We supply claws for arcade crane machines to one of the big cabinet makers. Their buyer wants another 3% off in January, and our present claw can't give it, so I'd like a new one: 6,000 a year, costing us under €24 complete with its cable. It has to pick up soft toys of 100 to 200 mm and up to 450 g. Open, it should leave at least 140 mm clear between neighbouring tips, but pass inside a 230 mm circle. From the cord fixing to the lowest point of the tips I can allow 320 mm at any moment of the grab, and the winch wants it under 1 kg.

The cabinet is fixed. The claw hangs on a 2 mm braided nylon cord rated 220 N, and must take that full load. It gets two wires and nothing else: 48 V DC for the grab (1.2 s, of which 0.3 s is soft start), then 24 V while it carries, normally 9 s and never over 10 s. There's a 3 A fuse, and a game every 30 s at about 30 °C. The winch starts lifting during the grab. If power goes, the claw must open by itself. Operators want to set how far it shuts, from tips touching to about 15 mm apart, and to change a burnt-out electrical part on site without taking the fingers off. It sits under lights behind glass, so it has to be bright and stay bright.

We're turners and press workers. Our biggest press is 45 t, and there are two people on the assembly bench, with no time for shimming or fitting by hand.

# The design

## What the toy and the cabinet ask

A 450 g toy weighs 4.4 N, or 1.5 N per finger with three fingers. Three always touch an uneven toy. A fourth would add an arm, a wire, two links and three rivets.

The hard case is carrying: half the voltage gives about half the current, and the toy must still be held. The other structural case is 220 N up the cord. Power loss must open the claw, so nothing in the drive may lock.

## One pull for three fingers

| Drive | At the brief's limits | Result |
|---|---|---|
| Motor and screw | 30 mm in 0.5 s on a 2 mm lead is 1,800 rev/min. On a 7 mm screw the lead angle is 5°, under a friction angle of about 8° | Stays shut without power |
| A solenoid for each finger | Three windings to buy, wire and replace | Works against the €24 |
| One solenoid on the axis | One winding, two wires, opens by weight and spring | Chosen |

The plunger lifts a hub in which the fingers pivot, 12 mm from the axis. Pairs of 60 mm links hold the finger knees from a collar on the housing. A 30 mm stroke turns each finger by 43.5° and brings its tip from a radius of 95 mm to 6 mm, about three to one.

Carrying asks an estimated 5 to 8 N at the plunger at a friction of 0.5, on top of spring and moving weight.

The collar stands between two lock rings, all held by set screws. Sliding the set down 1.3 mm lets the tips meet, and 2 mm up opens the 8 mm gap to about 20 mm.

## Pull where the toy is

The housing is also the magnetic return. Its 36/33 mm wall has 163 mm² of iron, so the 14.8 mm armature, at 172 mm², is about as large as the wall can serve. A 45 mm tube would pull harder, but housing and coil weigh about 470 g and grow with the square of the diameter. That adds some 265 g to 780 g and breaks the 1 kg limit. A housing 50 mm longer would exceed 320 mm.

The winding has 2,000 turns of 0.38 mm wire and 24 Ω, so it draws 2 A at 48 V, inside the 3 A fuse. The armature ends in a cone 19 mm long, which moves the pull into the second half of the stroke, where toys stall the fingers.

| Estimated warm pull | Open | 15 mm | 18 mm | 30 mm |
|---|---|---|---|---|
| 48 V | 7.5 N | 22 N | 23.2 N | 17.5 N |
| 24 V | 2.5 N | 10 N | 12.5 N | 10 N |
| Spring and moving weight | 0.7 N | 1.6 N | 1.7 N | 2.4 N |

Two gaps keep the plunger free. Open, the armature stands 4 mm above the steel floor's pilot. Shut, 2 mm remains along the axis between the cones. The spring sits in a pocket at each end and presses with 0.25 N open and 1 N shut.

The stem runs in a 10 mm lined bush and the armature in a brass tube, with 0.28 mm of play. A steel sleeve outside that tube leads flux from the floor into the armature and still overlaps it by 6 mm when shut.

## Where the blows land

When opening, the finger arms strike a hardened plate on the hub. When closing, a polyurethane washer on that plate lands on the floor's nose. The floor is pressed in from below against a land in the housing, so this blow bypasses the coil.

Downward, the press fit has to hold about 70 N: 43 N from the wave washer, 23 N of pull and the coil's weight. With only 0.0125 mm of interference, the wall's hoop tension of 80 MPa gives 7 MPa on the rim. At a friction of 0.12 that holds about 200 N.

## Fingers within 45 tonnes

A finger blanked whole from 6 mm plate has about 364 mm of edge: 364 × 6 × 400 N/mm² = 874 kN, or 89 t. So only the flat arm is blanked, from 3 mm plate at about 16 t. A bent 5.9 mm wire is butt welded to it. The wire's end is pressed into a spoon 37 mm long and 11.4 mm wide. After plating, a polyurethane rubber pad of 22 × 7 × 1 mm is stuck inside each spoon, as slippery toys would slide off bare chrome. It ends 4 mm short of the tip, so the tips can still meet.

The link rivets have a 4.8 mm shoulder. It sets the two links 3.28 mm apart round a 3.04 mm arm, leaving 0.24 mm of play with no shims.

## Materials and processes

| Piece | Material | Process and what it asks |
|---|---|---|
| Housing, lock rings, flux sleeve | S235 tube | Turned; housing notched, housing and rings tapped |
| Bottom plate, plunger, pole stopper | 11SMnPb30 | Turned; plunger stem ground, with a wheel run-out |
| Cap | DC01 | Drawn in one stroke, then pierced |
| Cord boss | C10C | Turned; soft enough to roll over |
| Links, yoke | DC01 | Stamped; six identical links |
| Finger arm, finger | S355 | Blanked and drilled; bent and pressed; then welded |
| Stop plate | Spring steel | Stamped from hardened strip, baked after plating |
| Return spring | Spring steel | Coiled, with closed ends |
| Hub, collar | Zinc | Die cast with 1° draft, parted at pivot height |
| Bobbin | PBT-GF30 V0 | Moulded, a slide from each end |
| Coil retainer | PA6-GF30 V0 | Moulded on a tapered core |
| Guide tube | Brass C260 | Sawn |
| Terminal board | FR4 | Etched and populated |

All visible metal in the table is chromed. Castings, mouldings, return spring, terminal board, finger welds, stem grinding and plating are neither turning nor press work, so outside firms have to be found for those that you can't do yourselves. Bush, rivets, screws, winding, 130 °C protector, washers, spoon pads, hot-surface label, connectors and cable are bought.

## Cord and cable

The cord is knotted under a boss staked into the cap, and three M3 screws hold the cap to the housing. At 220 N:

- Rolled rim of the boss: 220 / (π × 6.9 × 0.8) = 13 MPa in shear.
- Screws: with the wave washer's 43 N on top, 88 N each, 19 MPa on the thread core.
- Cap ceiling, taken as a simply supported 1.52 mm disc with the boss filling its hole: about 130 MPa, against 140 MPa minimum yield. This is the weakest of the three.

The coiled cable's moulded strain relief drops into a notch in the housing and is trapped by the cap. Inside, slack cores end in a latching plug.

## Assembly and coil change

1. Press in the floor and fit the upper ring.
2. Stick a pad inside each spoon. Rivet hub, fingers, links and collar together on the bench, lay on the stop plate, then slide the set onto the housing and add the lower ring.
3. Lower the plunger from above. Its flats enter the hub, which holds it while the M5 screw is tightened from below.
4. Add spring, coil cartridge, cable, retainer, wave washer and cap, and stick the hot-surface label on the housing.

For a coil change, switch off and let the claw cool, remove three cap screws, lift out washer and retainer, unplug, lift the cable out of its notch, and draw out the cartridge. No rivet is touched.

## Check against the brief

| Target | Verdict |
|---|---|
| 450 g carried at 24 V | Not met for every toy. At full stroke 10 − 2.4 = 7.6 N is left against 5 to 8 N. A large toy that stops the fingers at 12 mm of stroke gets only 6.8 − 1.4 = 5.4 N. Slippery toys may ask 11 N and would fall from bare spoons, so these have rubber pads. How much the pads gain is not known: before release they must be tested at 24 V with heavy and slippery toys. If these still fall, the coil must pull harder than the one in the model below, as far as the 3 A fuse allows, and will run hotter |
| Toys of 100 to 200 mm | Partly met: the fingers close round a rigid ball of about 135 mm (estimate). Larger toys must give, or be taken by a limb. Will that do for the buyer? The answer is needed before release, as longer fingers, which the model below doesn't have, would reach round more, but grip with less force |
| 140 mm clear, inside 230 mm | Met: 158 mm between neighbouring spoons, and 206 mm |
| 320 mm high | Met: about 281 mm at mid-stroke, where the tips hang lowest |
| Under 1 kg | Met: 780 g is the estimate, and the pieces as sized add up to no more than about 870 g with the cable; to be weighed |
| 220 N on the cord | To be tested: the cap's ceiling has little margin, and none if the staked boss doesn't stiffen its hole. If it stays bent, the cap must be of thicker sheet than 1.52 mm |
| Opens without power | To be tested: only 0.7 N acts near the open end. If friction holds the claw there, the return spring must press harder, which takes from the grip |
| Heat | To be tested: (77 W × 1 s + 19 W × 9 s) / 30 s = 8.3 W, winding near 90 °C by estimate, class F. The housing gets too hot to hold for long, and can burn an operator who changes a coil or resets the collar. So it carries a hot-surface label above the set screws, and the instructions that go with each claw must say to switch off and let it cool first |
| Adjustable shut gap | Met: touching to about 20 mm |
| Change on site | Met: three screws |
| Bright | Met: chromed, except the five zinc-plated set screws, the black spoon pads, buffer washer and cable, and the yellow label |
| No shimming or hand fitting | Met on the bench, provided that arm plate and link sheet together come less than 0.24 mm over thickness: shoulder rivets and the hub's cast slots set the play. The three finger welds of each claw still have to be dressed before plating |
| Two wires, 3 A fuse | Met: 2 A at most, with the coil cold |
| 45 t press | Met for the finger arm, about 16 t; the force to flatten the spoon is to be worked out before its tool is ordered, then tested. Above 45 t, the spoon must be pressed in several strokes along its length |
| Under €24 | Not costed. Quotes for bought parts, tools and plating at 6,000 a year are needed before the buyer is promised his 3% for January. One winding, identical links, cast hub and collar, and a housing that doubles as magnetic return serve it |

One more point stays open. Standing on a hard bed with a slack cord, the claw needs an estimated 16 to 22 N to start closing and has 7.5 N. It relies on the winch lifting during the grab; whether the cord is taut early enough for the claw to close at 48 V is to be tested in the cabinet. If it isn't, the coil has to pull harder near the open end, as the cabinet can't change.

design.py (build123d, millimetres) builds the pieces and their assembly, and ends with product, the parts list, where each made piece names the folder of its shop programs. Its other words: bodies: what moves as one, the first standing still; joins: how the copies of a body hold; joints: a tree, each at 0 in the pose drawn; stops: copies that meet at the end of a range; loops: pins that close a linkage; springs: their two ends; cables: drawn only; order: each copy with the way it comes from, and how far; show: about six seconds of the product at work; stands: false if it is held, hung or bolted down; mounted: what a wall, door or bench holds; part_of: the larger machine; in_place: wound, tied or threaded where it sits; carries: the load of its use; yearly: how many are made in a year; spec: the ratings, loads, sizes and flows of such a product; drives: what moves each axis; tools: tool points with their payload; tolerances: datums, sizes and fits that matter, by piece. Part 1 of 2:

FILE: design.py
"""Three-finger solenoid claw of an arcade crane machine, drawn fully open."""

import math

from build123d import *


UP = (Align.CENTER, Align.CENTER, Align.MIN)
DOWN = (Align.CENTER, Align.CENTER, Align.MAX)

# ---- Layout. Heights (_Z) count from the housing's lower rim, radii (_R) from its axis.
FINGER_ANGLES = (90, 210, 330)
CABLE_ANGLE = 150  # where the cable leaves the housing
STROKE = 30  # to where the buffer lands; the spoons then stand 8 mm apart, and have that room to swing out the blow
SHEET = 1.52  # links, stop plate and cap
RIVET_D, RIVET_HOLE = 3, 3.1
SHOULDER_D, SHOULDER_LENGTH, PIVOT_HOLE = 4, 4.8, 4.1  # link rivets: the shoulder leaves lug and knee a quarter mm of side play
LINK_LENGTH, LINK_WIDTH, LINK_LEAN = 60, 8, 14.5
LINK_HOLES = (4.15, 3.15)  # on one rivet's shoulder, and on the other one's tenon
ARM_LENGTH = 39  # hub pivot to knee pivot
LUG_R, LUG_Z = 30, 37.5  # collar pivot
ROOT_R = 12  # hub pivot
KNEE_R = LUG_R + LINK_LENGTH * math.sin(math.radians(LINK_LEAN))
KNEE_Z = LUG_Z - LINK_LENGTH * math.cos(math.radians(LINK_LEAN))
ROOT_Z = KNEE_Z - math.sqrt(ARM_LENGTH**2 - (KNEE_R - ROOT_R) ** 2)

# ---- Housing and bottom plate
HOUSING_D = 36
HOUSING_BORE, HOUSING_LENGTH = 33, 120
RIM_D, RIM_BEVEL = 34, 2  # the cap seats on the top rim, and the bevel clears its corner
RECESS_D, RECESS_DEPTH = 33.2, 6
EDGE = 0.3  # chamfer on turned edges
LEAD_IN = 0.5  # chamfer where a piece is pressed or slid in
FINE_EDGE, RAMP = 0.2, 0.8  # chamfer on a narrow seat; length of a shallow lead-in
FLOOR_T, FLOOR_PRESS = 3, 0.05  # pressed in from below
LAND_D, LAND_H = 31.75, 1  # the bottom plate stops against this land, which takes the closing blow
FLOOR_Z = RECESS_DEPTH + FLOOR_T  # the bottom plate's top
PILOT_H = 4  # centres the guide tube
NOSE_ROOT_D, NOSE_END_D, NOSE_MOUTH_DEPTH = 15.6, 14, 0.6
BUSH_D, BUSH_LENGTH, LIP_D = 12, 10, 10.6  # ISO 3547 wrapped bush 10 x 12 in an H7 seat, on a lip
CABLE_Z, NOTCH_W = 110, 6  # notch for the grommet's 6 mm neck
MARK_SIDE, MARK_T, MARK_Z, MARK_ANGLE = 20, 0.2, 62, 30  # hot-surface label, above the set screws that an operator reaches for

# ---- Cap and cord boss
CAP_T, CAP_BORE, CAP_DEPTH, CAP_CORNER = SHEET, 36.2, 13, 3
CAP_FLAT_R = CAP_BORE / 2 - CAP_CORNER
CAP_Z = HOUSING_LENGTH + CAP_CORNER - math.sqrt(CAP_CORNER**2 - (RIM_D / 2 - CAP_FLAT_R) ** 2)  # its ceiling, with its corner on the rim
CAP_NOTCH_W = 9.2
CAP_SCREW_Z, CAP_SCREW_D, CAP_SCREW_LENGTH, CAP_SCREW_HOLE, CAP_SCREW_ANGLES = 113, 3, 4, 3.6, (60, 180, 300)
BOSS_D, BOSS_H, BOSS_FLANGE_D, BOSS_FLANGE_T = 9, 12, 12, 1.5
BOSS_SPIGOT_D, BOSS_HOLE, BOSS_RIM_D, BOSS_RIM_T = 6.9, 7, 8.6, 0.8
BOSS_CUP_D, BOSS_MOUTH_D = 5, 5.5
CORD_D, CORD_HOLE, CORD_SHOWN, KNOT_D = 2, 3, 35, 6

# ---- Lock rings and collar
SLIDE_BORE = 36.2  # 0.2 of play on the housing, before plating
RING_D, RING_H = 45, 7
SET_SCREW_D, SET_SCREW_LENGTH = 4, 4
RING_SCREW_ANGLES = (30, 150)  # midway between the fingers
COLLAR_SCREW_ANGLE = -60  # from the rear lug
COLLAR_D, COLLAR_H = 42, 11.5
PAD_R, PAD_W = 22.3, 8.5  # gives the collar's set screw a full diameter of thread
LUG_H, LUG_FILLET = 7, 1
COLLAR_Z = LUG_Z - LUG_H / 2
DRAFT, CORE_DRAFT = 1, 1.8  # die castings: outside, inside

# ---- Finger: a centre line of tangent arcs (radius, turn) from the hub pivot, then the straight spoon.
# The flat arm is blanked from plate and butt welded to the bent wire, at the step behind the knee.
FLAT_W, FLAT_T, FLAT_END_W, FLAT_CORNER, FLAT_EDGE = 9.2, 3.04, 7.2, 1, 0.4
ROD_D = 5.9
ARM_HEADING = 26.5
ARM_ARCS = ((148, 14), (8.5, -79), (300, -1.2))
SHANK_ARCS = ((300, -6.8), (59, -42.5), (88, -7.5))
KNEE_TURNS = (-58, -56)  # how far the arm's upper and lower edge follow the knee before they run in to the weld
SPOON_LENGTH = 37
SPOON_W = 11.4  # as wide as the wire spreads
SPOON_T, SPOON_SPREAD, SPOON_RAMP = 0.4 * ROD_D, 1.96 * ROD_D, 1.2 * ROD_D  # the pressed end, before it is trimmed
SPOON_PAD, SPOON_PAD_CORNER, SPOON_PAD_END = (22, 7, 1), 2, 4  # rubber, for slippery toys; ends short of the tip, so that the tips can still meet

# ---- Hub and stop plate
HUB_Z, HUB_H = -47, 14
HUB_TOP_Z = HUB_Z + HUB_H
HUB_R, FORK_W, FORK_ROOT_R, FORK_BLEND, FORK_CORNER = 15.5, 10.6, 8.2, 4, 0.8
SLOT_W, SLOT_R = 3.4, 6.2
HUB_SOCKET_D, HUB_SOCKET_FLATS, HUB_SOCKET_DEPTH, HUB_HOLE = 8.1, 7.15, 6, 5.4  # the flats hold the plunger against its screw
PIP_AT, PIP_D, PIP_H, PIP_HOLE = (11, 3.5), 2.2, 1.4, 2.4  # one on each fork, to locate and clock the stop plate
HUB_SCREW_D, HUB_SCREW_LENGTH, HUB_SCREW_HEAD, HUB_SCREW_HEAD_H, COUNTERSINK_D = 5, 16, 9.3, 2.7, 9.6  # ISO 7046
PLATE_SIDE_R, PLATE_CORNER, PLATE_HOLE = 13, 1, 8.1
# The plate's short sides reach to where the open fingers' upper edges meet them.
ARM_CENTRE = Vector(ROOT_R, ROOT_Z) + Vector(0, ARM_ARCS[0][0]).rotate(Axis.Z, ARM_HEADING)
PLATE_STOP_R = ARM_CENTRE.X + math.sqrt((ARM_ARCS[0][0] - FLAT_W / 2) ** 2 - (ARM_CENTRE.Y - HUB_TOP_Z) ** 2)

# ---- Plunger with its buffer and spring
BEARING_D = 10  # bore of the guide bush
PLUNGER_D = BEARING_D - 0.04  # the stem: about f7 once it is plated
PLUNGER_Z = HUB_TOP_Z + SHEET  # its shoulder on the stop plate
SPIGOT_D, SPIGOT_LENGTH, SPIGOT_FLATS, FLATS_LENGTH = 7.95, 7, 7, 5.8
PLUNGER_THREAD, PLUNGER_DRILLED, PLUNGER_DRILL = 11, 14, 4.2
RELIEF_D, RELIEF_W = 9.6, 1.1  # run-out for the grinding wheel
OPEN_GAP = 4  # keeps the armature from clinging to the bottom plate's pilot, also with worn pivots and the collar at its lowest
ARMATURE_D, ARMATURE_Z = 14.8, FLOOR_Z + PILOT_H + OPEN_GAP  # as much iron as the housing's wall can return
CONE_Z, CONE_H, CONE_TIP_D = 40, 19, 9  # a long cone, which spreads the pull over the stroke
CONE_SLOPE = 2 * CONE_H / (ARMATURE_D - CONE_TIP_D)  # rise for each mm of radius
BUFFER_D, BUFFER_T = 15, 3  # the anti-residual washer: lands on the bottom plate's nose, and keeps the cones apart
NOSE_H = RECESS_DEPTH - (PLUNGER_Z + BUFFER_T + STROKE)
SPRING_D, SPRING_WIRE, SPRING_COILS, SPRING_FREE = 5.6, 0.35, 40, 61  # presses with 0.25 N open and 1 N shut
POCKET_D, PLUNGER_POCKET, POLE_POCKET = 5.9, 16, 4  # guide the two ends of the spring
SPRING_Z = CONE_Z + CONE_H - PLUNGER_POCKET

# ---- Coil cartridge
COIL_Z, COIL_D, COIL_H = 10.5, 32.25, 83.5
YOKE_Z = COIL_Z + COIL_H
YOKE_D, YOKE_T, YOKE_BORE, YOKE_CORNER = 32.8, 3.04, 10, 1
TUBE_D, TUBE_WALL, TUBE_LENGTH = 15.875, 0.4, 84.5  # drawn tube
PILOT_D = 14.95  # of the pole stopper and the bottom plate, in the two ends of that tube
SLEEVE_D, SLEEVE_WALL, SLEEVE_LENGTH = 19.05, 1.5, 44  # leads the flux from the bottom plate into the armature
PLASTIC_DRAFT, BORE_DRAFT, PLASTIC_FILLET, BOBBIN_PLAY = 1, 0.5, 0.5, 0.2
BOBBIN_WALL, CHEEK_T, CHEEK_RISE = 1.2, 1.4, 0.2
CHAMBER_H = FLOOR_Z + SLEEVE_LENGTH - COIL_Z  # the sleeve's room in the bobbin, which stands on it
BARREL_D, UPPER_BARREL_D = 21.7, 18.7  # the first four layers of wire level the step
WINDING_D, WRAP_T = 31.7, 0.25
PROTECTOR = (2.4, 5.4, 13.5)
LEDGE_D, LEDGE_H = 26.4, 14  # the last layers stop short of the cheek, and the protector is taped on that ledge
LEAD_X, LEAD_PITCH, LEAD_D = 13.9, 2.54, 0.8
LEAD_YS = [LEAD_PITCH * (k - 1.5) for k in range(4)]  # winding's start, protector out, protector in, winding's finish
LEAD_NOTCH_X, LEAD_NOTCH_W, START_SLOT_W = 13.1, 9.2, 1.5
SHROUD_WALL, SHROUD_H, SHROUD_PLAY = 0.9, 3, 0.2  # lines the yoke's notch for the leads, and clocks the yoke
POLE_PRESS, POLE_MOUTH_D, POLE_VENT = 0.04, 13.8, 2.5
AIR_GAP = 2  # along the axis, left between the cones when shut
POLE_Z = CONE_Z + STROKE + AIR_GAP + (ARMATURE_D - POLE_MOUTH_D) / 2 * CONE_SLOPE
POLE_LENGTH, POLE_DEPTH = YOKE_Z - POLE_Z, (POLE_MOUTH_D - CONE_TIP_D) / 2 * CONE_SLOPE
SPRING_FITTED = PLUNGER_POCKET + STROKE + AIR_GAP + POLE_POCKET

# ---- Terminal board and retainer
SPACER_D, SPACER_BORE, SPACER_H = 4, 2.2, 4
BOARD_Z = YOKE_Z + YOKE_T + SPACER_H
BOARD_D, BOARD_T, BOARD_SCREW_D, BOARD_SCREW_LENGTH, BOARD_SCREW_Y, BOARD_HOLE = 26, 1.6, 2, 8, 9, 2.4
TAB_R, TAB_W = 16, 11  # carries the solder pads over the yoke's notch
PAD_HOLE, PIN_HOLE = 1, 0.8
SOCKET_X, SOCKET_PITCH = -6.5, 2  # pins of the Molex MicroClasp top-entry socket
SOCKET, SOCKET_WALL = (6.3, 8, 9), 0.8
PLUG_LENGTH, PLUG_IN, PLUG_GRIP, LATCH_W = 9.5, 6, 0.04, 3
WAVE_OD, WAVE_ID, WAVE_T, WAVE_H = 31.4, 26.5, 0.35, 1.5  # centres in the housing; it only keeps the coil seated, and no blow reaches it
WAVE_Z = CAP_Z - CAP_CORNER + math.sqrt(CAP_CORNER**2 - (WAVE_OD / 2 - CAP_FLAT_R) ** 2) - WAVE_H
RETAINER_H = WAVE_Z - YOKE_Z - YOKE_T
RETAINER_D, RETAINER_BORE, RETAINER_FLANGE_D, RETAINER_FLANGE_T = 30.4, 27.4, 32.6, 1.6
RETAINER_NOTCH_W, RETAINER_BRIDGE = 11.4, 4

# ---- Coiled cable
CABLE_D, CURL_D, CURL_PITCH, JACKET_BORE, CORE_D = 4, 13, 4.2, 2.8, 1.2
JACKET_END_R, TAIL_R, TAIL_BEND = 13, 28, 12
GROMMET_D, GROMMET_FLANGE, GUARD_D, GUARD_END_D, GUARD_LENGTH = 9, 1.6, 7, 5, 8  # moulded on, with a bend guard
# Axis of the hanging loop: down behind the left link, round, and up toward the carriage.
LOOP = ((-32, 19, 88), (-30, 16.5, 68), (-31, 15, 53), (-33.5, 15, 42), (-34.5, 19, 32), (-35.5, 28, 28), (-36, 37, 32),
        (-34.5, 41, 42), (-32.5, 41, 60), (-28, 41, 85), (-27, 41, 110), (-27, 41, 135))
END_LENGTH, CONNECTOR = 12, (9.6, 5.6, 16)  # straight end and two-pole plug at the carriage


def section(*points):
    """A half section from (radius, height) corners, to be revolved about Z. A third number rounds that corner."""
    with BuildSketch(Plane.XZ) as sketch:
        Polygon(*[p[:2] for p in points], align=None)
        for r, z, rounding in (p for p in points if len(p) == 3):
            fillet(sketch.vertices().sort_by_distance((r, z, 0))[0], rounding)
    return sketch.sketch


def radial(angle, z=0.0, r=0.0):
    """A plane at that radius and height which looks outward."""
    out = Vector(1, 0).rotate(Axis.Z, angle)
    return Plane(out * r + Vector(0, 0, z), x_dir=Vector(0, 0, 1).cross(out), z_dir=out)


def pivot_holes(r, width):
    """Planes on three lugs or forks of that width, on the side where their rivets enter."""
    turns = [a - FINGER_ANGLES[0] for a in FINGER_ANGLES]
    return [Plane(Vector(r, -width / 2).rotate(Axis.Z, a), z_dir=Vector(0, -1).rotate(Axis.Z, a)) for a in turns]


def double_d(d, flats, z):
    """A circle with two flats, at that height."""
    with BuildSketch(Plane.XY.offset(z)) as sketch:
        Circle(d / 2)
        Rectangle(2 * d, flats, mode=Mode.INTERSECT)
    return sketch.sketch


def rise(length, angle):
    return length * math.tan(math.radians(angle))


def drafted(plan, up, down):
    """A die casting's plan, drawn up and down from its parting at z = 0."""
    halves = []
    for height in (up, down):
        with BuildPart() as half:
            extrude(plan, amount=height)
            draft(half.faces().filter_by(Plane.XY, reverse=True), Plane.XY, DRAFT)
        halves.append(half.part)
    with BuildPart() as both:
        add(halves[0])
        add(mirror(halves[1], Plane.XY, mode=Mode.PRIVATE))
    return both.part


# ---------------------------------------------------------------- housing


def make_housing():
    outer, bore, recess, land = HOUSING_D / 2, HOUSING_BORE / 2, RECESS_D / 2, LAND_D / 2
    with BuildPart() as housing:
        revolve(section(
            (recess + EDGE, 0), (outer - EDGE, 0), (outer, EDGE), (outer, HOUSING_LENGTH - RIM_BEVEL), (RIM_D / 2, HOUSING_LENGTH),
            (bore + EDGE, HOUSING_LENGTH), (bore, HOUSING_LENGTH - RAMP), (bore, FLOOR_Z + LAND_H), (land, FLOOR_Z + LAND_H), (land, FLOOR_Z),
            (bore, FLOOR_Z), (bore, RECESS_DEPTH), (recess, RECESS_DEPTH - LEAD_IN), (recess, EDGE)))
        with BuildSketch(radial(0, CABLE_Z)):  # cable notch
            SlotCenterPoint((0, CAP_DEPTH / 2), (0, 0), NOTCH_W)
        extrude(amount=HOUSING_D, mode=Mode.SUBTRACT)
        with Locations(*[radial(a, CAP_SCREW_Z, outer) for a in CAP_SCREW_ANGLES]):  # tapped
            Hole(CAP_SCREW_D / 2, outer - bore + 1)
    return housing.part


def make_bottom_plate():
    rim, bore, lip, pilot, top = (HOUSING_BORE + FLOOR_PRESS) / 2, BUSH_D / 2, LIP_D / 2, PILOT_D / 2, FLOOR_T + PILOT_H
    with BuildPart() as plate:
        revolve(section(
            (bore, -NOSE_H), (NOSE_END_D / 2, -NOSE_H), (NOSE_ROOT_D / 2, 0), (rim, 0), (rim, FLOOR_T - LEAD_IN), (rim - FINE_EDGE, FLOOR_T),
            (pilot, FLOOR_T), (pilot, top - RAMP), (pilot - LEAD_IN, top), (bore + EDGE, top), (bore, top - RAMP), (bore, top - BUSH_LENGTH),
            (lip, top - BUSH_LENGTH), (lip, NOSE_MOUTH_DEPTH - NOSE_H), (bore, NOSE_MOUTH_DEPTH - NOSE_H)))
    return plate.part


def make_cap():
    """The ceiling lies on z = 0."""
    with BuildPart() as cap:
        with Locations((0, 0, CAP_T)):
            Cylinder(CAP_BORE / 2 + CAP_T, CAP_DEPTH + CAP_T, align=DOWN)
        fillet(cap.edges().sort_by(Axis.Z)[-1], CAP_CORNER + CAP_T)
        offset(amount=-CAP_T, openings=cap.faces().sort_by(Axis.Z)[0])
        Hole(BOSS_HOLE / 2)
        with BuildSketch(radial(0, CABLE_Z - CAP_Z)):  # notch that traps the grommet
            SlotCenterPoint((0, -CAP_DEPTH / 2), (0, 0), CAP_NOTCH_W)
        extrude(amount=CAP_BORE, mode=Mode.SUBTRACT)
        with Locations(*[radial(a, CAP_SCREW_Z - CAP_Z, CAP_BORE / 2 + CAP_T) for a in CAP_SCREW_ANGLES]):
            Hole(CAP_SCREW_HOLE / 2, 2 * CAP_T)
    return cap.part


def make_cord_boss(staked=True):
    """The flange seats on z = 0. Before staking, the rim's metal stands on as a longer spigot."""
    spigot, cup, hole, body, flange = BOSS_SPIGOT_D / 2, BOSS_CUP_D / 2, CORD_HOLE / 2, BOSS_D / 2, BOSS_FLANGE_D / 2
    mouth, rim = BOSS_MOUTH_D / 2, BOSS_RIM_D / 2
    if staked:
        tail = [(cup, -CAP_T - BOSS_RIM_T), (rim, -CAP_T - BOSS_RIM_T), (rim, -CAP_T), (spigot, -CAP_T)]
    else:
        end = -CAP_T - BOSS_RIM_T * (rim**2 - cup**2) / (spigot**2 - cup**2)
        tail = [(cup, end), (spigot, end)]
    with BuildPart() as boss:
        revolve(section(
            *tail, (spigot, 0), (flange, 0), (flange, BOSS_FLANGE_T - EDGE), (flange - EDGE, BOSS_FLANGE_T), (body, BOSS_FLANGE_T),
            (body, BOSS_H - LEAD_IN), (body - LEAD_IN, BOSS_H), (mouth, BOSS_H), (hole, BOSS_H - (mouth - hole)),
            (hole, rise(cup - hole, 31)), (cup, 0)))
    return boss.part


def make_lock_ring():
    with BuildPart() as ring:
        Cylinder(RING_D / 2, RING_H, align=UP)
        Hole(SLIDE_BORE / 2)
        chamfer(ring.edges().filter_by(GeomType.CIRCLE), EDGE)
        with Locations(*[radial(a, RING_H / 2, RING_D / 2) for a in RING_SCREW_ANGLES]):
            Hole(SET_SCREW_D / 2, RING_D - SLIDE_BORE)
    return ring.part


def collar_plan(lugs):
    with BuildSketch() as plan:
        Circle(COLLAR_D / 2)
        with PolarLocations(PAD_R, 1, COLLAR_SCREW_ANGLE):
            RectangleRounded(PAD_W, PAD_W, LUG_FILLET / 2, align=(Align.MAX, Align.CENTER))
        if lugs:
            with PolarLocations(0, len(FINGER_ANGLES)):
                Rectangle(LUG_R + LUG_H, FLAT_T, align=(Align.MIN, Align.CENTER))
        fillet(plan.vertices().filter_by(lambda v: abs(math.hypot(v.X, v.Y) - COLLAR_D / 2) < 0.01 and abs(v.Y) > EDGE), LUG_FILLET)
    return plan.sketch


def collar_body():
    """The collar's outside as cast; the die parts at the pivots' height, z = 0."""
    half = LUG_H / 2
    with BuildPart() as body:
        add(drafted(collar_plan(lugs=True), half, half))
        for angle in FINGER_ANGLES:  # round noses
            with BuildSketch(Plane.XZ.rotated((0, 0, angle - FINGER_ANGLES[0]))):
                with Locations((LUG_R, 0)):
                    Rectangle(LUG_R, 2 * LUG_H, align=(Align.MIN, Align.CENTER))
                    Circle(half, mode=Mode.SUBTRACT)
            extrude(amount=FLAT_T, both=True, mode=Mode.SUBTRACT)
        add(split(drafted(collar_plan(lugs=False), COLLAR_H - half, half), Plane.XY.offset(half), mode=Mode.PRIVATE))
    return body.part


def make_collar():
    with BuildPart() as collar:
        add(collar_body())
        with Locations((0, 0, COLLAR_H - LUG_H / 2)):  # lead-in for the housing
            CounterSinkHole(SLIDE_BORE / 2, SLIDE_BORE / 2 + EDGE, 2 * COLLAR_H, 90)
        with Locations(*pivot_holes(LUG_R, FLAT_T)):
            CounterSinkHole(PIVOT_HOLE / 2, PIVOT_HOLE / 2 + EDGE, FLAT_T + 1, 90)
        with Locations(radial(COLLAR_SCREW_ANGLE, (COLLAR_H - LUG_H) / 2, PAD_R)):
            Hole(SET_SCREW_D / 2, 2 * PAD_R - SLIDE_BORE)
    return collar.part


# ---------------------------------------------------------------- linkage


def make_link():
    with BuildPart() as link:
        with BuildSketch():
            SlotCenterToCenter(LINK_LENGTH, LINK_WIDTH)
            for end, hole in zip((-1, 1), LINK_HOLES):
                with Locations((end * LINK_LENGTH / 2, 0)):
                    Circle(hole / 2, mode=Mode.SUBTRACT)
        extrude(amount=SHEET)
    return link.part


def arcs(start, heading, steps):
    """Tangent arcs (radius, turn), one after another."""
    with BuildLine() as line:
        for radius, turn in steps:
            arc = JernArc(start, heading, radius, turn)
            start, heading = arc @ 1, arc % 1
    return line.wire()


ARM_LINE = arcs((0, 0), Vector(1, 0).rotate(Axis.Z, ARM_HEADING), ARM_ARCS)
SHANK_LINE = arcs(ARM_LINE @ 1, ARM_LINE % 1, SHANK_ARCS)
FINGER_KNEE = Vector(KNEE_R - ROOT_R, KNEE_Z - ROOT_Z)
FINGER_HOLES = ((Plane((0, 0, FLAT_T / 2)), RIVET_HOLE), (Plane(FINGER_KNEE - (0, 0, FLAT_T / 2), z_dir=(0, 0, -1)), PIVOT_HOLE))  # each on the side where its rivet enters
FINGER_TIP = SHANK_LINE @ 1 + (SHANK_LINE % 1) * SPOON_LENGTH
SPOON_FLARE = math.asin((SPOON_W - ROD_D) / (2 * SPOON_LENGTH - SPOON_W))
SPOON_FOOT = (SPOON_W / 2 * math.cos(SPOON_FLARE), SPOON_LENGTH - SPOON_W / 2 * (1 + math.sin(SPOON_FLARE)))  # where its side meets its nose


def spoon():
    """The wire's end, pressed flat and trimmed to a round-nosed blade. It runs along +Z and is thin along Y."""
    across, along = SPOON_FOOT
    with BuildPart() as blade:
        with BuildSketch():
            Circle(ROD_D / 2)
        with BuildSketch(Plane.XY.offset(SPOON_RAMP)):
            Rectangle(SPOON_SPREAD, SPOON_T)
        loft(ruled=True)
        with Locations((0, 0, SPOON_RAMP)):
            Box(SPOON_SPREAD, SPOON_T, SPOON_LENGTH - SPOON_RAMP + 1, align=UP)
        with BuildSketch(Plane.XZ):
            with BuildLine():
                Polyline((-across, along), (-ROD_D / 2, 0), (-ROD_D, -1), (ROD_D, -1), (ROD_D / 2, 0), (across, along))
                ThreePointArc((across, along), (0, SPOON_LENGTH), (-across, along))
            make_face()
        extrude(amount=ROD_D, both=True, mode=Mode.INTERSECT)
    return blade.part


def arm_outline():
    """Round at the hub pivot, of one width up to the knee, then narrowing to the weld."""
    (bow, turn), (knee, _), _ = ARM_ARCS
    heading = ARM_LINE % 0
    edges = [arcs(heading.rotate(Axis.Z, 90) * half, heading, ((bow - half, turn), (knee + half, follow)))
             for half, follow in zip((FLAT_W / 2, -FLAT_W / 2), KNEE_TURNS)]
    ends = [ARM_LINE @ 1 + (ARM_LINE % 1).rotate(Axis.Z, side) * FLAT_END_W / 2 for side in (90, -90)]
    with BuildSketch() as outline:
        with BuildLine():
            for edge, end in zip(edges, ends):
                add(edge)
                TangentArc(edge @ 1, end, tangent=edge % 1)
            Line(*ends)
            ThreePointArc(edges[0] @ 0, -heading * FLAT_W / 2, edges[1] @ 0)
        make_face()
        fillet(outline.vertices().sort_by_distance(ARM_LINE @ 1)[:2], FLAT_CORNER)
    return outline.sketch


def make_finger_arm():
    """The hub pivot lies at the origin, x outward, y up."""
    with BuildPart() as arm:
        extrude(arm_outline(), amount=FLAT_T / 2, both=True)
        fillet(arm.faces().filter_by(Plane.XY).edges(), FLAT_EDGE)
        for face, hole in FINGER_HOLES:
            with Locations(face):
                CounterSinkHole(hole / 2, hole / 2 + EDGE, FLAT_T + 1, 90)
    return arm.part


def make_finger():
    """The bent wire with its spoon, where it lies on its arm."""
    with BuildPart() as finger:
        with BuildSketch(Plane(SHANK_LINE @ 0, x_dir=(0, 0, 1), z_dir=SHANK_LINE % 0)):
            Circle(ROD_D / 2)
        sweep(path=SHANK_LINE)
        with Locations(Plane(SHANK_LINE @ 1, x_dir=(0, 0, 1), z_dir=SHANK_LINE % 1)):
            add(spoon())
    return finger.part


PIPS = [Vector(PIP_AT).rotate(Axis.Z, a - FINGER_ANGLES[0]) for a in FINGER_ANGLES]


def hub_body():
    """The hub as cast; the die parts at the pivots' height, z = 0."""
    top, bottom = HUB_TOP_Z - ROOT_Z, HUB_Z - ROOT_Z
    fork = ((FORK_ROOT_R, -FORK_W / 2), (HUB_R, -FORK_W / 2), (HUB_R, FORK_W / 2), (FORK_ROOT_R, FORK_W / 2))
    floor, head, hole = top - HUB_SOCKET_DEPTH, COUNTERSINK_D / 2, HUB_HOLE / 2
    seat = bottom + HUB_SCREW_HEAD_H - (HUB_HOLE - HUB_SCREW_D) / 2  # where the countersink meets the hole
    with BuildPart() as body:
        with BuildSketch(mode=Mode.PRIVATE) as plan:
            Polygon(*[Vector(p).rotate(Axis.Z, a - FINGER_ANGLES[0]) for a in FINGER_ANGLES for p in fork], align=None)
            fillet(plan.vertices().filter_by(lambda v: math.hypot(v.X, v.Y) < ROOT_R), FORK_BLEND)
            with PolarLocations(SLOT_R, len(FINGER_ANGLES)):
                RectangleRounded(HUB_R, SLOT_W, FORK_CORNER, align=(Align.MIN, Align.CENTER), mode=Mode.SUBTRACT)
            fillet(plan.vertices().filter_by(lambda v: math.hypot(v.X, v.Y) > HUB_R), FORK_CORNER)
        add(drafted(plan.sketch, top, -bottom))
        revolve(section(  # screw hole and countersink
            (0, bottom), (head + EDGE / 3, bottom), (head, seat - head + hole), (hole, seat), (hole + rise(floor - seat, CORE_DRAFT), floor),
            (0, floor)), mode=Mode.SUBTRACT)
        wider = 2 * rise(HUB_SOCKET_DEPTH - LEAD_IN, DRAFT)
        loft([double_d(HUB_SOCKET_D + more, HUB_SOCKET_FLATS + more, z) for more, z in ((0, floor), (wider, top - LEAD_IN), (wider + 2 * EDGE, top))],
             ruled=True, mode=Mode.SUBTRACT)  # socket for the plunger
        with Locations(*[pip + (0, 0, top) for pip in PIPS]):
            Cone(PIP_D / 2, PIP_D / 2 - FINE_EDGE, PIP_H, align=UP)
    return body.part


def make_hub():
    with BuildPart() as hub:
        add(hub_body())
        with Locations(*pivot_holes(ROOT_R, FORK_W)):
            CounterSinkHole(RIVET_HOLE / 2, RIVET_HOLE / 2 + EDGE, FORK_W + 1, 90)
    return hub.part


def stop_plate_corners():
    """Six corners; a short side lies across +x."""
    half = (PLATE_SIDE_R - PLATE_STOP_R / 2) / math.sin(math.radians(60))
    return [Vector(PLATE_STOP_R, y).rotate(Axis.Z, a - FINGER_ANGLES[0]) for a in FINGER_ANGLES for y in (-half, half)]


def make_stop_plate():
    with BuildPart() as plate:
        with BuildSketch() as outline:
            Polygon(*stop_plate_corners(), align=None)
            fillet(outline.vertices(), PLATE_CORNER)
            Circle(PLATE_HOLE / 2, mode=Mode.SUBTRACT)
            with Locations(*PIPS):
                Circle(PIP_HOLE / 2, mode=Mode.SUBTRACT)
        extrude(amount=SHEET)
    return plate.part


# ---------------------------------------------------------------- solenoid


def make_plunger():
    """The shoulder lies on z = 0."""
    r, spigot, thread, drill, end = PLUNGER_D / 2, SPIGOT_D / 2, HUB_SCREW_D / 2, PLUNGER_DRILL / 2, -SPIGOT_LENGTH
    relief, body, pocket = RELIEF_D / 2, ARMATURE_D / 2, POCKET_D / 2
    body_z, cone_z, tip_z, seat_z = [z - PLUNGER_Z for z in (ARMATURE_Z, CONE_Z, CONE_Z + CONE_H, SPRING_Z)]
    with BuildPart() as plunger:
        revolve(section(
            (thread + EDGE, end), (spigot - LEAD_IN, end), (spigot, end + LEAD_IN), (spigot, 0), (r - EDGE, 0), (r, RAMP),
            (r, body_z - RELIEF_W), (relief, body_z - RELIEF_W), (relief, body_z), (body - EDGE, body_z), (body, body_z + EDGE),
            (body, cone_z), (CONE_TIP_D / 2, tip_z), (pocket + EDGE, tip_z), (pocket, tip_z - EDGE), (pocket, seat_z),
            (0, seat_z), (0, end + PLUNGER_DRILLED + rise(drill, 31)), (drill, end + PLUNGER_DRILLED),
            (drill, end + PLUNGER_THREAD), (thread, end + PLUNGER_THREAD), (thread, end + EDGE)))
        with BuildSketch(Plane.XY.offset(end)):  # two flats
            Circle(r)
            Rectangle(PLUNGER_D, SPIGOT_FLATS, mode=Mode.SUBTRACT)
        extrude(amount=FLATS_LENGTH, mode=Mode.SUBTRACT)
    return plunger.part


def make_return_spring():
    with BuildPart() as spring:
        Cylinder(SPRING_D / 2, SPRING_FITTED, align=UP)
        Hole(SPRING_D / 2 - SPRING_WIRE)
    return spring.part


def cheek(r):
    """Thickness of the bobbin's cheeks at that radius."""
    return CHEEK_T + CHEEK_RISE * (COIL_D / 2 - r) / ((COIL_D - UPPER_BARREL_D) / 2)


def winding_bed(low, high):
    """The bobbin's outside between its cheeks, from radius low at the lower one to high at the upper."""
    lower, upper, step = BARREL_D / 2, UPPER_BARREL_D / 2, CHAMBER_H + BOBBIN_WALL
    return [(low, cheek(low)), (lower, cheek(lower), PLASTIC_FILLET), (lower, step, PLASTIC_FILLET), (upper, step + CHEEK_RISE, PLASTIC_FILLET),
            (upper, COIL_H - cheek(upper), PLASTIC_FILLET), (high, COIL_H - cheek(high))]


def bobbin_bore():
    """The bobbin's inside, from the bottom up: the room of the flux sleeve, then that of the guide tube."""
    chamber, seat = (SLEEVE_D + BOBBIN_PLAY) / 2, (TUBE_D + BOBBIN_PLAY) / 2
    return [(chamber + rise(CHAMBER_H, BORE_DRAFT), 0), (chamber, CHAMBER_H, PLASTIC_FILLET), (seat, CHAMBER_H),
            (seat + rise(COIL_H - CHAMBER_H, BORE_DRAFT), COIL_H)]


def lead_notch(grow=0.0):
    """The way of the four leads, open to the rim."""
    with BuildSketch() as notch:
        with Locations((LEAD_NOTCH_X - grow, 0)):
            RectangleRounded(COIL_D / 4, LEAD_NOTCH_W + 2 * grow, PLASTIC_FILLET + grow, align=(Align.MIN, Align.CENTER))
    return notch.sketch


def lead_ways():
    """The notch, and the slot in which the winding's start runs out to it from the barrel."""
    with BuildSketch(Plane.XY.offset(COIL_H)) as ways:
        add(lead_notch())
        with Locations((UPPER_BARREL_D / 2, -LEAD_NOTCH_W / 2)):
            RectangleRounded(COIL_D / 4, START_SLOT_W, PLASTIC_FILLET, align=(Align.MIN, Align.MIN))
    return ways.sketch


def shroud_plan():
    with BuildSketch(Plane.XY.offset(COIL_H)) as plan:
        add(lead_notch(SHROUD_WALL))
        Circle(WINDING_D / 2, mode=Mode.INTERSECT)
        with Locations((0, -LEAD_NOTCH_W / 2)):
            Rectangle(COIL_D, START_SLOT_W, align=(Align.MIN, Align.MIN), mode=Mode.SUBTRACT)
            Rectangle(LEAD_NOTCH_X, 2 * SHROUD_WALL, align=(Align.MIN, Align.MAX), mode=Mode.SUBTRACT)
        add(lead_notch(), mode=Mode.SUBTRACT)
    return plan.sketch


def make_bobbin():
    with BuildPart() as bobbin:
        revolve(section((COIL_D / 2, 0), *winding_bed(COIL_D / 2, COIL_D / 2), (COIL_D / 2, COIL_H), *reversed(bobbin_bore())))
        extrude(lead_ways(), amount=-CHEEK_T - CHEEK_RISE, mode=Mode.SUBTRACT)
        extrude(shroud_plan(), amount=SHROUD_H)
    return bobbin.part


def make_guide_tube():
    """The top lies on z = 0."""
    with BuildPart() as tube:
        Cylinder(TUBE_D / 2, TUBE_LENGTH, align=DOWN)
        Hole(TUBE_D / 2 - TUBE_WALL)
    return tube.part


def make_flux_sleeve():
    with BuildPart() as flux_sleeve:
        Cylinder(SLEEVE_D / 2, SLEEVE_LENGTH, align=UP)
        Hole(SLEEVE_D / 2 - SLEEVE_WALL)
        chamfer(flux_sleeve.faces().sort_by(Axis.Z)[-1].edges(), EDGE)
    return flux_sleeve.part


def yoke_outline():
    with BuildSketch() as outline:
        Circle(YOKE_D / 2)
        add(lead_notch(SHROUD_WALL + SHROUD_PLAY), mode=Mode.SUBTRACT)
        fillet(outline.vertices().filter_by(lambda v: v.X > LEAD_X + 1 and abs(v.Y) > 1), YOKE_CORNER)
    return outline.sketch


def make_yoke():
    with BuildPart() as yoke:
        with BuildSketch():
            add(yoke_outline())
            with GridLocations(0, 2 * BOARD_SCREW_Y, 1, 2):
                Circle(BOARD_SCREW_D / 2, mode=Mode.SUBTRACT)
        extrude(amount=YOKE_T)
        with Locations(-Plane.XY):
            CounterSinkHole(YOKE_BORE / 2, YOKE_BORE / 2 + EDGE, YOKE_T + 1, 90)
    return yoke.part


def make_pole_stopper():
    """The shoulder seats under the yoke, on z = 0; the hollow cone funnels the spring into its pocket."""
    r, spigot, vent, floor = PILOT_D / 2, (YOKE_BORE + POLE_PRESS) / 2, POLE_VENT / 2, POLE_DEPTH - POLE_LENGTH
    tip, pocket = CONE_TIP_D / 2, POCKET_D / 2
    with BuildPart() as pole:
        revolve(section(
            (POLE_MOUTH_D / 2, -POLE_LENGTH), (r - FINE_EDGE, -POLE_LENGTH), (r, RAMP - POLE_LENGTH), (r, 0), (spigot, 0),
            (spigot, YOKE_T - LEAD_IN), (spigot - FINE_EDGE, YOKE_T), (vent, YOKE_T), (vent, floor + POLE_POCKET), (pocket, floor + POLE_POCKET),
            (pocket, floor + rise(tip - pocket, 31)), (tip, floor)))
    return pole.part


def board_outline():
    with BuildSketch() as outline:
        Circle(TAB_R)
        Rectangle(2 * TAB_R, TAB_W, align=(Align.MIN, Align.CENTER), mode=Mode.INTERSECT)
        Circle(BOARD_D / 2)
        fillet(outline.vertices().filter_by(lambda v: abs(v.Y) > 1), 1)
    return outline.sketch


def make_terminal_board():
    with BuildPart() as board:
        with BuildSketch():
            add(board_outline())
            with GridLocations(0, 2 * BOARD_SCREW_Y, 1, 2):
                Circle(BOARD_HOLE / 2, mode=Mode.SUBTRACT)
            with Locations(*[(LEAD_X, y) for y in LEAD_YS]):
                Circle(PAD_HOLE / 2, mode=Mode.SUBTRACT)
            with Locations((SOCKET_X, -SOCKET_PITCH / 2), (SOCKET_X, SOCKET_PITCH / 2)):
                Circle(PIN_HOLE / 2, mode=Mode.SUBTRACT)
        extrude(amount=BOARD_T)
    return board.part


def retainer_room():
    with BuildPart() as room:
        Cone(RETAINER_BORE / 2, RETAINER_BORE / 2 - rise(RETAINER_H, PLASTIC_DRAFT), RETAINER_H, align=UP)
    return room.part


def make_coil_retainer():
    """Passes the wave washer's hold down to the yoke, and insulates board and cores from the housing. The flange, on z = 0, goes uppermost."""
    r, flange, wall = RETAINER_D / 2, RETAINER_FLANGE_D / 2, RETAINER_H - RETAINER_FLANGE_T
    with BuildPart() as retainer:
        revolve(section(
            (0, 0), (flange, 0), (flange - rise(RETAINER_FLANGE_T, CORE_DRAFT), RETAINER_FLANGE_T), (r, RETAINER_FLANGE_T, PLASTIC_FILLET),
            (r - rise(wall, PLASTIC_DRAFT), RETAINER_H), (0, RETAINER_H)))
        add(retainer_room(), mode=Mode.SUBTRACT)
        with BuildSketch(radial(0, RETAINER_BRIDGE)):  # notch that straddles the grommet and the board's tab, and so clocks the coil
            Trapezoid(RETAINER_NOTCH_W, RETAINER_H, 90 + PLASTIC_DRAFT, align=(Align.CENTER, Align.MIN))
            fillet(vertices().group_by(Axis.Y)[0], 2 * PLASTIC_FILLET)
        extrude(amount=RETAINER_D, mode=Mode.SUBTRACT)
    return retainer.part


# ---------------------------------------------------------------- bought parts


def sleeve(outside, bore, height):
    with BuildPart() as part:
        Cylinder(outside / 2, height, align=UP)
        Hole(bore / 2)
    return part.part


def make_rivet(grip, shoulder=0):
    """Semi-tubular rivet as set, with a shoulder of that length: the round head stands on z = 0, the rolled end lies under z = -grip."""
    head, crown, rolled, roll, bore, deep = 5.5, 1.4, 4.9, 0.9, 2.1, 0.8
    with BuildPart() as rivet:
        with BuildSketch(Plane.XZ):
            with BuildLine():
                Polyline((head / 2, EDGE), (head / 2, 0), (RIVET_D / 2, 0), (RIVET_D / 2, -grip), (rolled / 2, -grip))
                ThreePointArc((rolled / 2, -grip), ((rolled + bore) / 4, -grip - roll * 0.75), (bore / 2, -grip))
                Polyline((bore / 2, -grip), (bore / 2, deep - grip), (0, deep + LEAD_IN - grip), (0, crown))
                TangentArc((0, crown), (head / 2, EDGE), tangent=(1, 0))
            make_face()
        revolve()
        if shoulder:
            Cylinder(SHOULDER_D / 2, shoulder, align=DOWN)
    return rivet.part


def cross_recess(top, across):
    with BuildPart() as recess:
        with Locations((0, 0, top)):
            Cone(across / 6, across / 2, across / 2, align=DOWN)
        with BuildSketch(Plane.XY.offset(top)):
            Rectangle(across, across / 5)
            Rectangle(across / 5, across)
        extrude(amount=-across, mode=Mode.INTERSECT)
    return recess.part


def make_pan_screw(d, length, head, high):
    with BuildPart() as screw:
        Cylinder(head / 2, high, align=UP)
        fillet(screw.edges().sort_by(Axis.Z)[-1], high / 2)
        Cylinder(d / 2, length, align=DOWN)
        chamfer(screw.edges().sort_by(Axis.Z)[0], 0.12 * d)
        add(cross_recess(high, d), mode=Mode.SUBTRACT)
    return screw.part


def make_hub_screw():
    r, head = HUB_SCREW_D / 2, HUB_SCREW_HEAD / 2
    with BuildPart() as screw:
        revolve(section(
            (0, -HUB_SCREW_LENGTH), (r - LEAD_IN, -HUB_SCREW_LENGTH), (r, LEAD_IN - HUB_SCREW_LENGTH), (r, -HUB_SCREW_HEAD_H),
            (head, head - r - HUB_SCREW_HEAD_H), (head, 0), (0, 0)))
        add(cross_recess(0, HUB_SCREW_D), mode=Mode.SUBTRACT)
    return screw.part


def make_set_screw():
    """ISO 4029: hexagon socket and cup point."""
    r, cup, end, socket = SET_SCREW_D / 2, SET_SCREW_D / 4, -SET_SCREW_LENGTH, 1.5
    with BuildPart() as screw:
        revolve(section((0, end + rise(cup, 31)), (cup, end), (r, end + rise(r - cup, 30)), (r, 0), (0, 0)))
        with BuildSketch():
            RegularPolygon(SET_SCREW_D / 4, 6, major_radius=False)
        extrude(amount=-socket, mode=Mode.SUBTRACT)
    return screw.part


def make_spoon_pad():
    """Drawn where it lies on the finger: on the spoon's inner face."""
    length, width, thick = SPOON_PAD
    along = SHANK_LINE % 1
    inward = along.rotate(Axis.Z, -90)
    middle = FINGER_TIP - along * (SPOON_PAD_END + length / 2) + inward * (SPOON_T / 2)
    with BuildPart() as pad:
        with BuildSketch(Plane(middle, x_dir=along, z_dir=inward)):
            RectangleRounded(length, width, SPOON_PAD_CORNER)
        extrude(amount=thick)
    return pad.part


def make_hot_mark():
    """A triangular label, bent round the housing; it looks along x."""
    with BuildPart() as mark:
        add(sleeve(HOUSING_D + 2 * MARK_T, HOUSING_D, MARK_SIDE))
        with BuildSketch(radial(0, MARK_SIDE / 2)):
            Polygon((0, 0), (MARK_SIDE, 0), (MARK_SIDE / 2, rise(MARK_SIDE / 2, 60)), align=(Align.CENTER, Align.CENTER))
            fillet(vertices(), 1)
        extrude(amount=HOUSING_D, mode=Mode.INTERSECT)
    return mark.part


def make_wave_washer():
    wave, turns = (WAVE_H - WAVE_T) / 2, [math.radians(a) for a in range(0, 360, 10)]
    rims = [Edge.make_spline([(d / 2 * math.cos(a), d / 2 * math.sin(a), wave - wave * math.cos(3 * a)) for a in turns], periodic=True) for d in (WAVE_ID, WAVE_OD)]
    with BuildPart() as washer:
        extrude(Face.make_surface_from_curves(*rims), amount=WAVE_T, dir=(0, 0, 1))
    return washer.part


LEDGE_Z = COIL_H - CHEEK_T - CHEEK_RISE - LEDGE_H
PROTECTOR_X, PROTECTOR_TOP = (LEDGE_D + PROTECTOR[0]) / 2, LEDGE_Z + PROTECTOR[2]


def make_winding():
    """2000 turns of 0.42 over the enamel take 353 of its 420 mm2."""
    r, ledge = WINDING_D / 2, LEDGE_D / 2
    with BuildPart() as winding:
        revolve(section(*winding_bed(r, ledge), (ledge, LEDGE_Z), (r, LEDGE_Z - (r - ledge))))
    return winding.part


def make_protector():
    with BuildPart() as protector:
        Box(*PROTECTOR, align=DOWN)
        fillet(protector.edges().filter_by(Axis.Z), LEAD_IN)
    return protector.part


PLUG_SECTION = (SOCKET[0] - 2 * SOCKET_WALL, SOCKET[1] - 2 * SOCKET_WALL)


def make_socket():
    """Stands on the board's top; the mouth looks up and has a key slot for the plug's latch."""
    with BuildPart() as socket:
        Box(*SOCKET, align=UP)
        with BuildSketch(Plane.XY.offset(SOCKET[2])):
            Rectangle(*PLUG_SECTION)
            Rectangle(SOCKET[0], LATCH_W, align=(Align.MIN, Align.CENTER))
        extrude(amount=-PLUG_IN, mode=Mode.SUBTRACT)
    return socket.part


def make_plug():
    """Drawn where it sits in the socket."""
    with BuildPart() as plug:
        with BuildSketch(Plane.XY.offset(SOCKET[2] - PLUG_IN)):
            Rectangle(PLUG_SECTION[0], PLUG_SECTION[1] + PLUG_GRIP)
            Rectangle(SOCKET[0] / 2, LATCH_W - FINE_EDGE, align=(Align.MIN, Align.CENTER))
        extrude(amount=PLUG_LENGTH)
    return plug.part


def make_grommet():
    """The wall's outer face lies on z = 0. The flanges take pull and push, and the neck's square top takes twist."""
    neck = HOUSING_D / 2 - math.sqrt(HOUSING_BORE**2 - GROMMET_D**2) / 2
    with BuildPart() as grommet:
        with Locations((0, 0, GROMMET_FLANGE / 2), (0, 0, -neck - GROMMET_FLANGE / 2)):
            Cylinder(GROMMET_D / 2, GROMMET_FLANGE)
        with BuildSketch():
            Circle(NOTCH_W / 2)
            Rectangle(NOTCH_W, NOTCH_W / 2, align=(Align.CENTER, Align.MIN))
        extrude(amount=-neck)
        with Locations((0, 0, GROMMET_FLANGE)):
            Cone(GUARD_D / 2, GUARD_END_D / 2, GUARD_LENGTH, align=UP)
        Hole(CABLE_D / 2)
    return grommet.part


def curls(axis):
    """Points at each eighth of a turn round the loop's axis. The turns lie close, and open where the loop bends."""
    r, run, points, across = (CURL_D - CABLE_D) / 2, 0.0, [], Vector(-1, 0, 0)
    while run < axis.length or len(points) % 8 != 1:
        at = min(run, axis.length - 1) / axis.length
        way = axis % at
        across = (across - way * across.dot(way)).normalized()
        turn = math.radians(45 * len(points))
        points.append(axis @ at + way * (run - at * axis.length) + (across * math.cos(turn) + way.cross(across) * math.sin(turn)) * r)
        bend = (axis % (at + 1 / axis.length) - way).length
        run += CURL_PITCH / 8 / (1 - r * bend)
    return points


def cable_line():
    """The cable's centre line, from inside the housing to the plug at the carriage."""
    out, up = Vector(1, 0).rotate(Axis.Z, CABLE_ANGLE), Vector(0, 0, 1)
    points = curls(Edge.make_spline([Vector(p) for p in LOOP]))
    ways = [(b - a).normalized() for a, b in zip(points, points[2:])]
    points = points[1:-1]
    start, bend = out * JACKET_END_R + up * CABLE_Z, out * TAIL_R + up * CABLE_Z
    end = Vector(LOOP[-1][:2]) + up * (points[-1].Z + TAIL_BEND)
    edges = [Edge.make_line(start, bend), Edge.make_spline([bend, points[0]], tangents=[out, ways[0]])]
    edges += [Edge.make_spline(points[k:k + 5], tangents=[ways[k], ways[min(k + 4, len(ways) - 1)]]) for k in range(0, len(points) - 1, 4)]
    return edges + [Edge.make_spline([points[-1], end], tangents=[ways[-1], up]), Edge.make_line(end, end + up * END_LENGTH)]


CABLE_LINE = cable_line()


def make_coiled_cable():
    """The jacket: its outside and its bore follow the centre line, and a ring closes each end."""
    start = Plane(CABLE_LINE[0] @ 0, z_dir=CABLE_LINE[0] % 0)
    rods = [Solid.sweep(Face(Wire.make_circle(d / 2, start)), Wire(CABLE_LINE)) for d in (CABLE_D, JACKET_BORE)]
    walls = [face for rod in rods for face in rod.faces().filter_by(GeomType.PLANE, reverse=True)]
    ends = zip(*[rod.faces().filter_by(GeomType.PLANE).sort_by(Axis.Z) for rod in rods])
    return Solid(Shell(walls + [Face(outside.outer_wire(), [bore.outer_wire()]) for outside, bore in ends]))


def make_carriage_plug():
    """Two-pole plug with a latch; the cable enters its underside."""
    with BuildPart() as plug:
        with Locations((0, 0, -CABLE_D)):
            Box(*CONNECTOR, align=UP)
        fillet(plug.edges().filter_by(Axis.Z), LEAD_IN)
        Cylinder(CABLE_D / 2, CABLE_D, align=DOWN, mode=Mode.SUBTRACT)
        with Locations((0, CONNECTOR[1] / 2, CABLE_D)):
            Box(3, 3, 7, align=UP)
        with Locations((0, 0, CONNECTOR[2] - CABLE_D)), GridLocations(CONNECTOR[0] / 2 - 0.6, 0, 2, 1):
            Box(3, 3, 7, align=DOWN, mode=Mode.SUBTRACT)
    return plug.part


def make_knot():
    with BuildPart() as knot:
        Sphere(KNOT_D / 2)
    return knot.part


# ---------------------------------------------------------------- places

HANG = round(-ROOT_Z - FINGER_TIP.Y, 1)  # the housing's rim above the open tips
LINK_GAP = SHOULDER_LENGTH - SHEET
LINK_GRIP = LINK_GAP + 2 * SHEET
KNOT_Z = CAP_Z - BOSS_RIM_T - math.sqrt(KNOT_D**2 - BOSS_CUP_D**2) / 2
BOARD_TOP_Z = BOARD_Z + BOARD_T


def level(z, angle=0.0):
    """On the claw's axis at that height, turned by angle."""
    return Location((0, 0, HANG + z), (0, 0, angle))


def pivot(angle, r, z, across=0.0):
    """In a finger's plane: x outward, y up, z along the pivots."""
    return level(z, angle) * Location((r, -across, 0), (90, 0, 0))


def outward(angle, r, z):
    return radial(angle, HANG + z, r).location

if __name__ == "__main__":
    link, finger_arm, finger, lock_ring = make_link(), make_finger_arm(), make_finger(), make_lock_ring()
    link_rivet, hub_rivet, set_screw = make_rivet(LINK_GRIP, SHOULDER_LENGTH), make_rivet(FORK_W), make_set_screw()
    cap_screw, board_screw = make_pan_screw(CAP_SCREW_D, CAP_SCREW_LENGTH, 5.6, 2.4), make_pan_screw(BOARD_SCREW_D, BOARD_SCREW_LENGTH, 4, 1.6)
    spacer, spoon_pad = sleeve(SPACER_D, SPACER_BORE, SPACER_H), make_spoon_pad()
    ring_heights, rear, flip = (COLLAR_Z - RING_H, COLLAR_Z + COLLAR_H), FINGER_ANGLES[0], Rot(180, 0, 0)
    set_screws = [(a, z + RING_H / 2) for z in ring_heights for a in RING_SCREW_ANGLES] + [(rear + COLLAR_SCREW_ANGLE, COLLAR_Z + COLLAR_H / 2)]
    link_rivets = [pivot(a, LUG_R, LUG_Z, LINK_GRIP / 2) for a in FINGER_ANGLES] + [pivot(a, KNEE_R, KNEE_Z, -LINK_GRIP / 2) * flip for a in FINGER_ANGLES]
    link_middle = ((LUG_R + KNEE_R) / 2, (LUG_Z + KNEE_Z) / 2)
    link_pair = ((LINK_GAP / 2, LINK_LEAN - 90), (-LINK_GRIP / 2, LINK_LEAN + 90))  # end for end: the wide hole lies under the rivet's head
    assembly = Compound(children=[
        level(0, CABLE_ANGLE) * make_housing(),  # Housing-1
        level(MARK_Z, MARK_ANGLE) * make_hot_mark(),  # Hot-surface mark-1
        level(RECESS_DEPTH) * make_bottom_plate(),  # Bottom plate-1
        level(FLOOR_Z + PILOT_H - BUSH_LENGTH) * sleeve(BUSH_D, BEARING_D, BUSH_LENGTH),  # Guide bush-1
        level(CAP_Z, CABLE_ANGLE) * make_cap(),  # Cap-1
        level(CAP_Z + CAP_T) * make_cord_boss(),  # Cord boss-1
        level(KNOT_Z) * make_knot(),  # Cord knot-1
        *[outward(CABLE_ANGLE + a, CAP_BORE / 2 + CAP_T, CAP_SCREW_Z) * cap_screw for a in CAP_SCREW_ANGLES],  # Cap screw
        *[level(z) * lock_ring for z in ring_heights],  # Lock ring
        level(LUG_Z, rear) * make_collar(),  # Collar-1
        *[outward(a, HOUSING_D / 2 + SET_SCREW_LENGTH, z) * set_screw for a, z in set_screws],  # Set screw
        *[pivot(a, *link_middle, side) * Rot(0, 0, turn) * link for a in FINGER_ANGLES for side, turn in link_pair],  # Link
        *[place * link_rivet for place in link_rivets],  # Link rivet
        *[pivot(a, ROOT_R, ROOT_Z) * finger_arm for a in FINGER_ANGLES],  # Finger arm
        *[pivot(a, ROOT_R, ROOT_Z) * spoon_pad for a in FINGER_ANGLES],  # Spoon pad
        *[pivot(a, ROOT_R, ROOT_Z) * finger for a in FINGER_ANGLES],  # Finger
        *[pivot(a, ROOT_R, ROOT_Z, FORK_W / 2) * hub_rivet for a in FINGER_ANGLES],  # Hub rivet
        level(ROOT_Z, rear) * make_hub(),  # Hub-1
        level(HUB_TOP_Z, rear) * make_stop_plate(),  # Stop plate-1
        level(HUB_Z, 30) * flip * make_hub_screw(),  # Hub screw-1
        level(PLUNGER_Z, rear) * make_plunger(),  # Plunger-1
        level(PLUNGER_Z) * sleeve(BUFFER_D, BEARING_D, BUFFER_T),  # Anti-residual washer-1
        level(SPRING_Z) * make_return_spring(),  # Return spring-1
        level(FLOOR_Z) * make_flux_sleeve(),  # Flux sleeve-1
        level(COIL_Z, CABLE_ANGLE) * make_bobbin(),  # Bobbin-1
        level(COIL_Z, CABLE_ANGLE) * make_winding(),  # Winding-1
        level(COIL_Z + PROTECTOR_TOP, CABLE_ANGLE) * Pos(PROTECTOR_X, 0) * make_protector(),  # Thermal protector-1
        level(COIL_Z + CHEEK_T + CHEEK_RISE) * sleeve(WINDING_D + 2 * WRAP_T, WINDING_D, COIL_H - 2 * (CHEEK_T + CHEEK_RISE)),  # Coil wrap-1
        level(YOKE_Z) * make_guide_tube(),  # Guide tube-1
        level(YOKE_Z, CABLE_ANGLE) * make_yoke(),  # Yoke-1
        level(YOKE_Z) * make_pole_stopper(),  # Pole stopper-1
        *[level(YOKE_Z + YOKE_T, CABLE_ANGLE) * Pos(0, y) * spacer for y in (-BOARD_SCREW_Y, BOARD_SCREW_Y)],  # Board spacer
        level(BOARD_Z, CABLE_ANGLE) * make_terminal_board(),  # Terminal board-1
        *[level(BOARD_TOP_Z, CABLE_ANGLE) * Pos(0, y) * board_screw for y in (-BOARD_SCREW_Y, BOARD_SCREW_Y)],  # Board screw
        level(BOARD_TOP_Z, CABLE_ANGLE) * Pos(SOCKET_X, 0) * make_socket(),  # Board socket-1
        level(BOARD_TOP_Z, CABLE_ANGLE) * Pos(SOCKET_X, 0) * make_plug(),  # Board plug-1
        level(WAVE_Z, CABLE_ANGLE) * make_wave_washer(),  # Wave washer-1
        level(WAVE_Z, CABLE_ANGLE) * flip * make_coil_retainer(),  # Coil retainer-1
        outward(CABLE_ANGLE, HOUSING_D / 2, CABLE_Z) * make_grommet(),  # Grommet-1
        level(0) * make_coiled_cable(),  # Coiled cable-1
        level(0) * Pos(CABLE_LINE[-1] @ 1) * make_carriage_plug(),  # Carriage plug-1
    ])


# ---------------------------------------------------------------- product


def spot(place, *point):
    return list((place * Pos(*point)).position)


def way(angle):
    return list(Vector(1, 0).rotate(Axis.Z, angle))


def copies(name, *numbers):
    return [f"{name}-{n}" for n in numbers]


def put(*names, source=(0, 0, 1), travel=30):
    return {"put": list(names), "from": list(source), "travel": travel}


def swing(lift):
    """Degrees by which a finger and its links have turned when the plunger has risen by lift."""
    root, lug = Vector(ROOT_R, ROOT_Z + lift), Vector(LUG_R, LUG_Z)
    span = (lug - root).length
    arm = math.atan2((lug - root).Y, (lug - root).X) - math.acos((span**2 + ARM_LENGTH**2 - LINK_LENGTH**2) / (2 * span * ARM_LENGTH))
    lean = math.asin((ROOT_R + ARM_LENGTH * math.cos(arm) - LUG_R) / LINK_LENGTH)
    return math.degrees(math.atan2(FINGER_KNEE.Y, FINGER_KNEE.X) - arm), math.degrees(lean) - LINK_LEAN


FINGERS = list(enumerate(FINGER_ANGLES, 1))
FINGER_RANGE = [0, math.ceil(10 * swing(STROKE)[0]) / 10]
LINK_RANGE = [-round(max(swing(lift)[1] for lift in range(STROKE + 1)), 1), 0]
PAYLOAD = 0.45  # kg of soft toy, on three spoons
TOP = level(0, CABLE_ANGLE)
ABOVE, BELOW = [0, 0, 1], [0, 0, -1]
CABLE_SET = "coiled cable 2 x 0.34 mm2, 60 V 3 A, 105 C, 4 mm jacket, wound to 13 mm, with a moulded-on strain relief grommet for a 6 mm notch that holds 60 N"


def wire(*points):
    """A lead's way from (place, direction) pairs, with x toward the cable's notch."""
    return [["frame", spot(TOP, *at), list(Vector(along).normalized().rotate(Axis.Z, CABLE_ANGLE))] for at, along in points]


def leads():
    """The winding's start runs out in the cheek's slot, its finish rises from the ledge, and the protector's two stand between them."""
    start, *protector, finish = LEAD_YS
    slot, bend = YOKE_Z - CHEEK_T + LEAD_D / 4, 3 * LEAD_D
    ways = [[((UPPER_BARREL_D / 2 + LEAD_D / 2, start, slot), (1, 0, 0)), ((LEAD_X - bend, start, slot), (1, 0, 0)), ((LEAD_X, start, slot + bend), ABOVE)],
            *[[((LEAD_X, y, COIL_Z + PROTECTOR_TOP), ABOVE)] for y in protector], [((LEAD_X, finish, COIL_Z + LEDGE_Z - LEAD_D), ABOVE)]]
    return [wire(*points, ((LEAD_X, y, BOARD_Z), ABOVE)) for points, y in zip(ways, LEAD_YS)]


def core(side):
    """One of the two cores: from the board's plug, by a slack loop of 40 mm, through the coiled jacket to the carriage plug."""
    across, top, bend = Vector(way(CABLE_ANGLE + 90)), BOARD_TOP_Z + SOCKET[2] - PLUG_IN + PLUG_LENGTH, 3.2 * CORE_D
    points = wire(((SOCKET_X, side * SOCKET_PITCH / 2, top), ABOVE), ((SOCKET_X, side * (SOCKET_PITCH / 2 + bend), top + bend), (0, side, 0)),
                  ((SOCKET_X, side * (SOCKET_PITCH / 2 + 2 * bend), top), BELOW), ((0, side * (SOCKET_PITCH / 2 + 2 * bend), CABLE_Z - CORE_D), (1, 0, 0)),
                  ((JACKET_END_R / 2, side * (CORE_D + bend), CABLE_Z - CORE_D / 2), (1, -2 * side, 0)))
    for edge, at in [*[(edge, k / 3) for edge in CABLE_LINE for k in range(3)], (CABLE_LINE[-1], 1)]:
        along = edge % at
        across = (across - along * across.dot(along)).normalized()
        points.append(["frame", spot(level(0), *(edge @ at + across * side * CORE_D / 2)), list(along)])
    return points


def made(folder, material, finish, **more):
    return {"folder": folder, "material": material, "finish": finish, **more}


def bought(name, material, finish, grams, **more):
    return {"bought": name, "material": material, "finish": finish, "grams": grams, **more}


product = {
    "name": "Three-finger solenoid claw for a crane machine",
    "yearly": 6000,
    "pieces": {
        "Housing": made("housing", "mild steel S235", "chrome"),
        "Bottom plate": made("bottom_plate", "free-cutting steel 11SMnPb30", "chrome"),
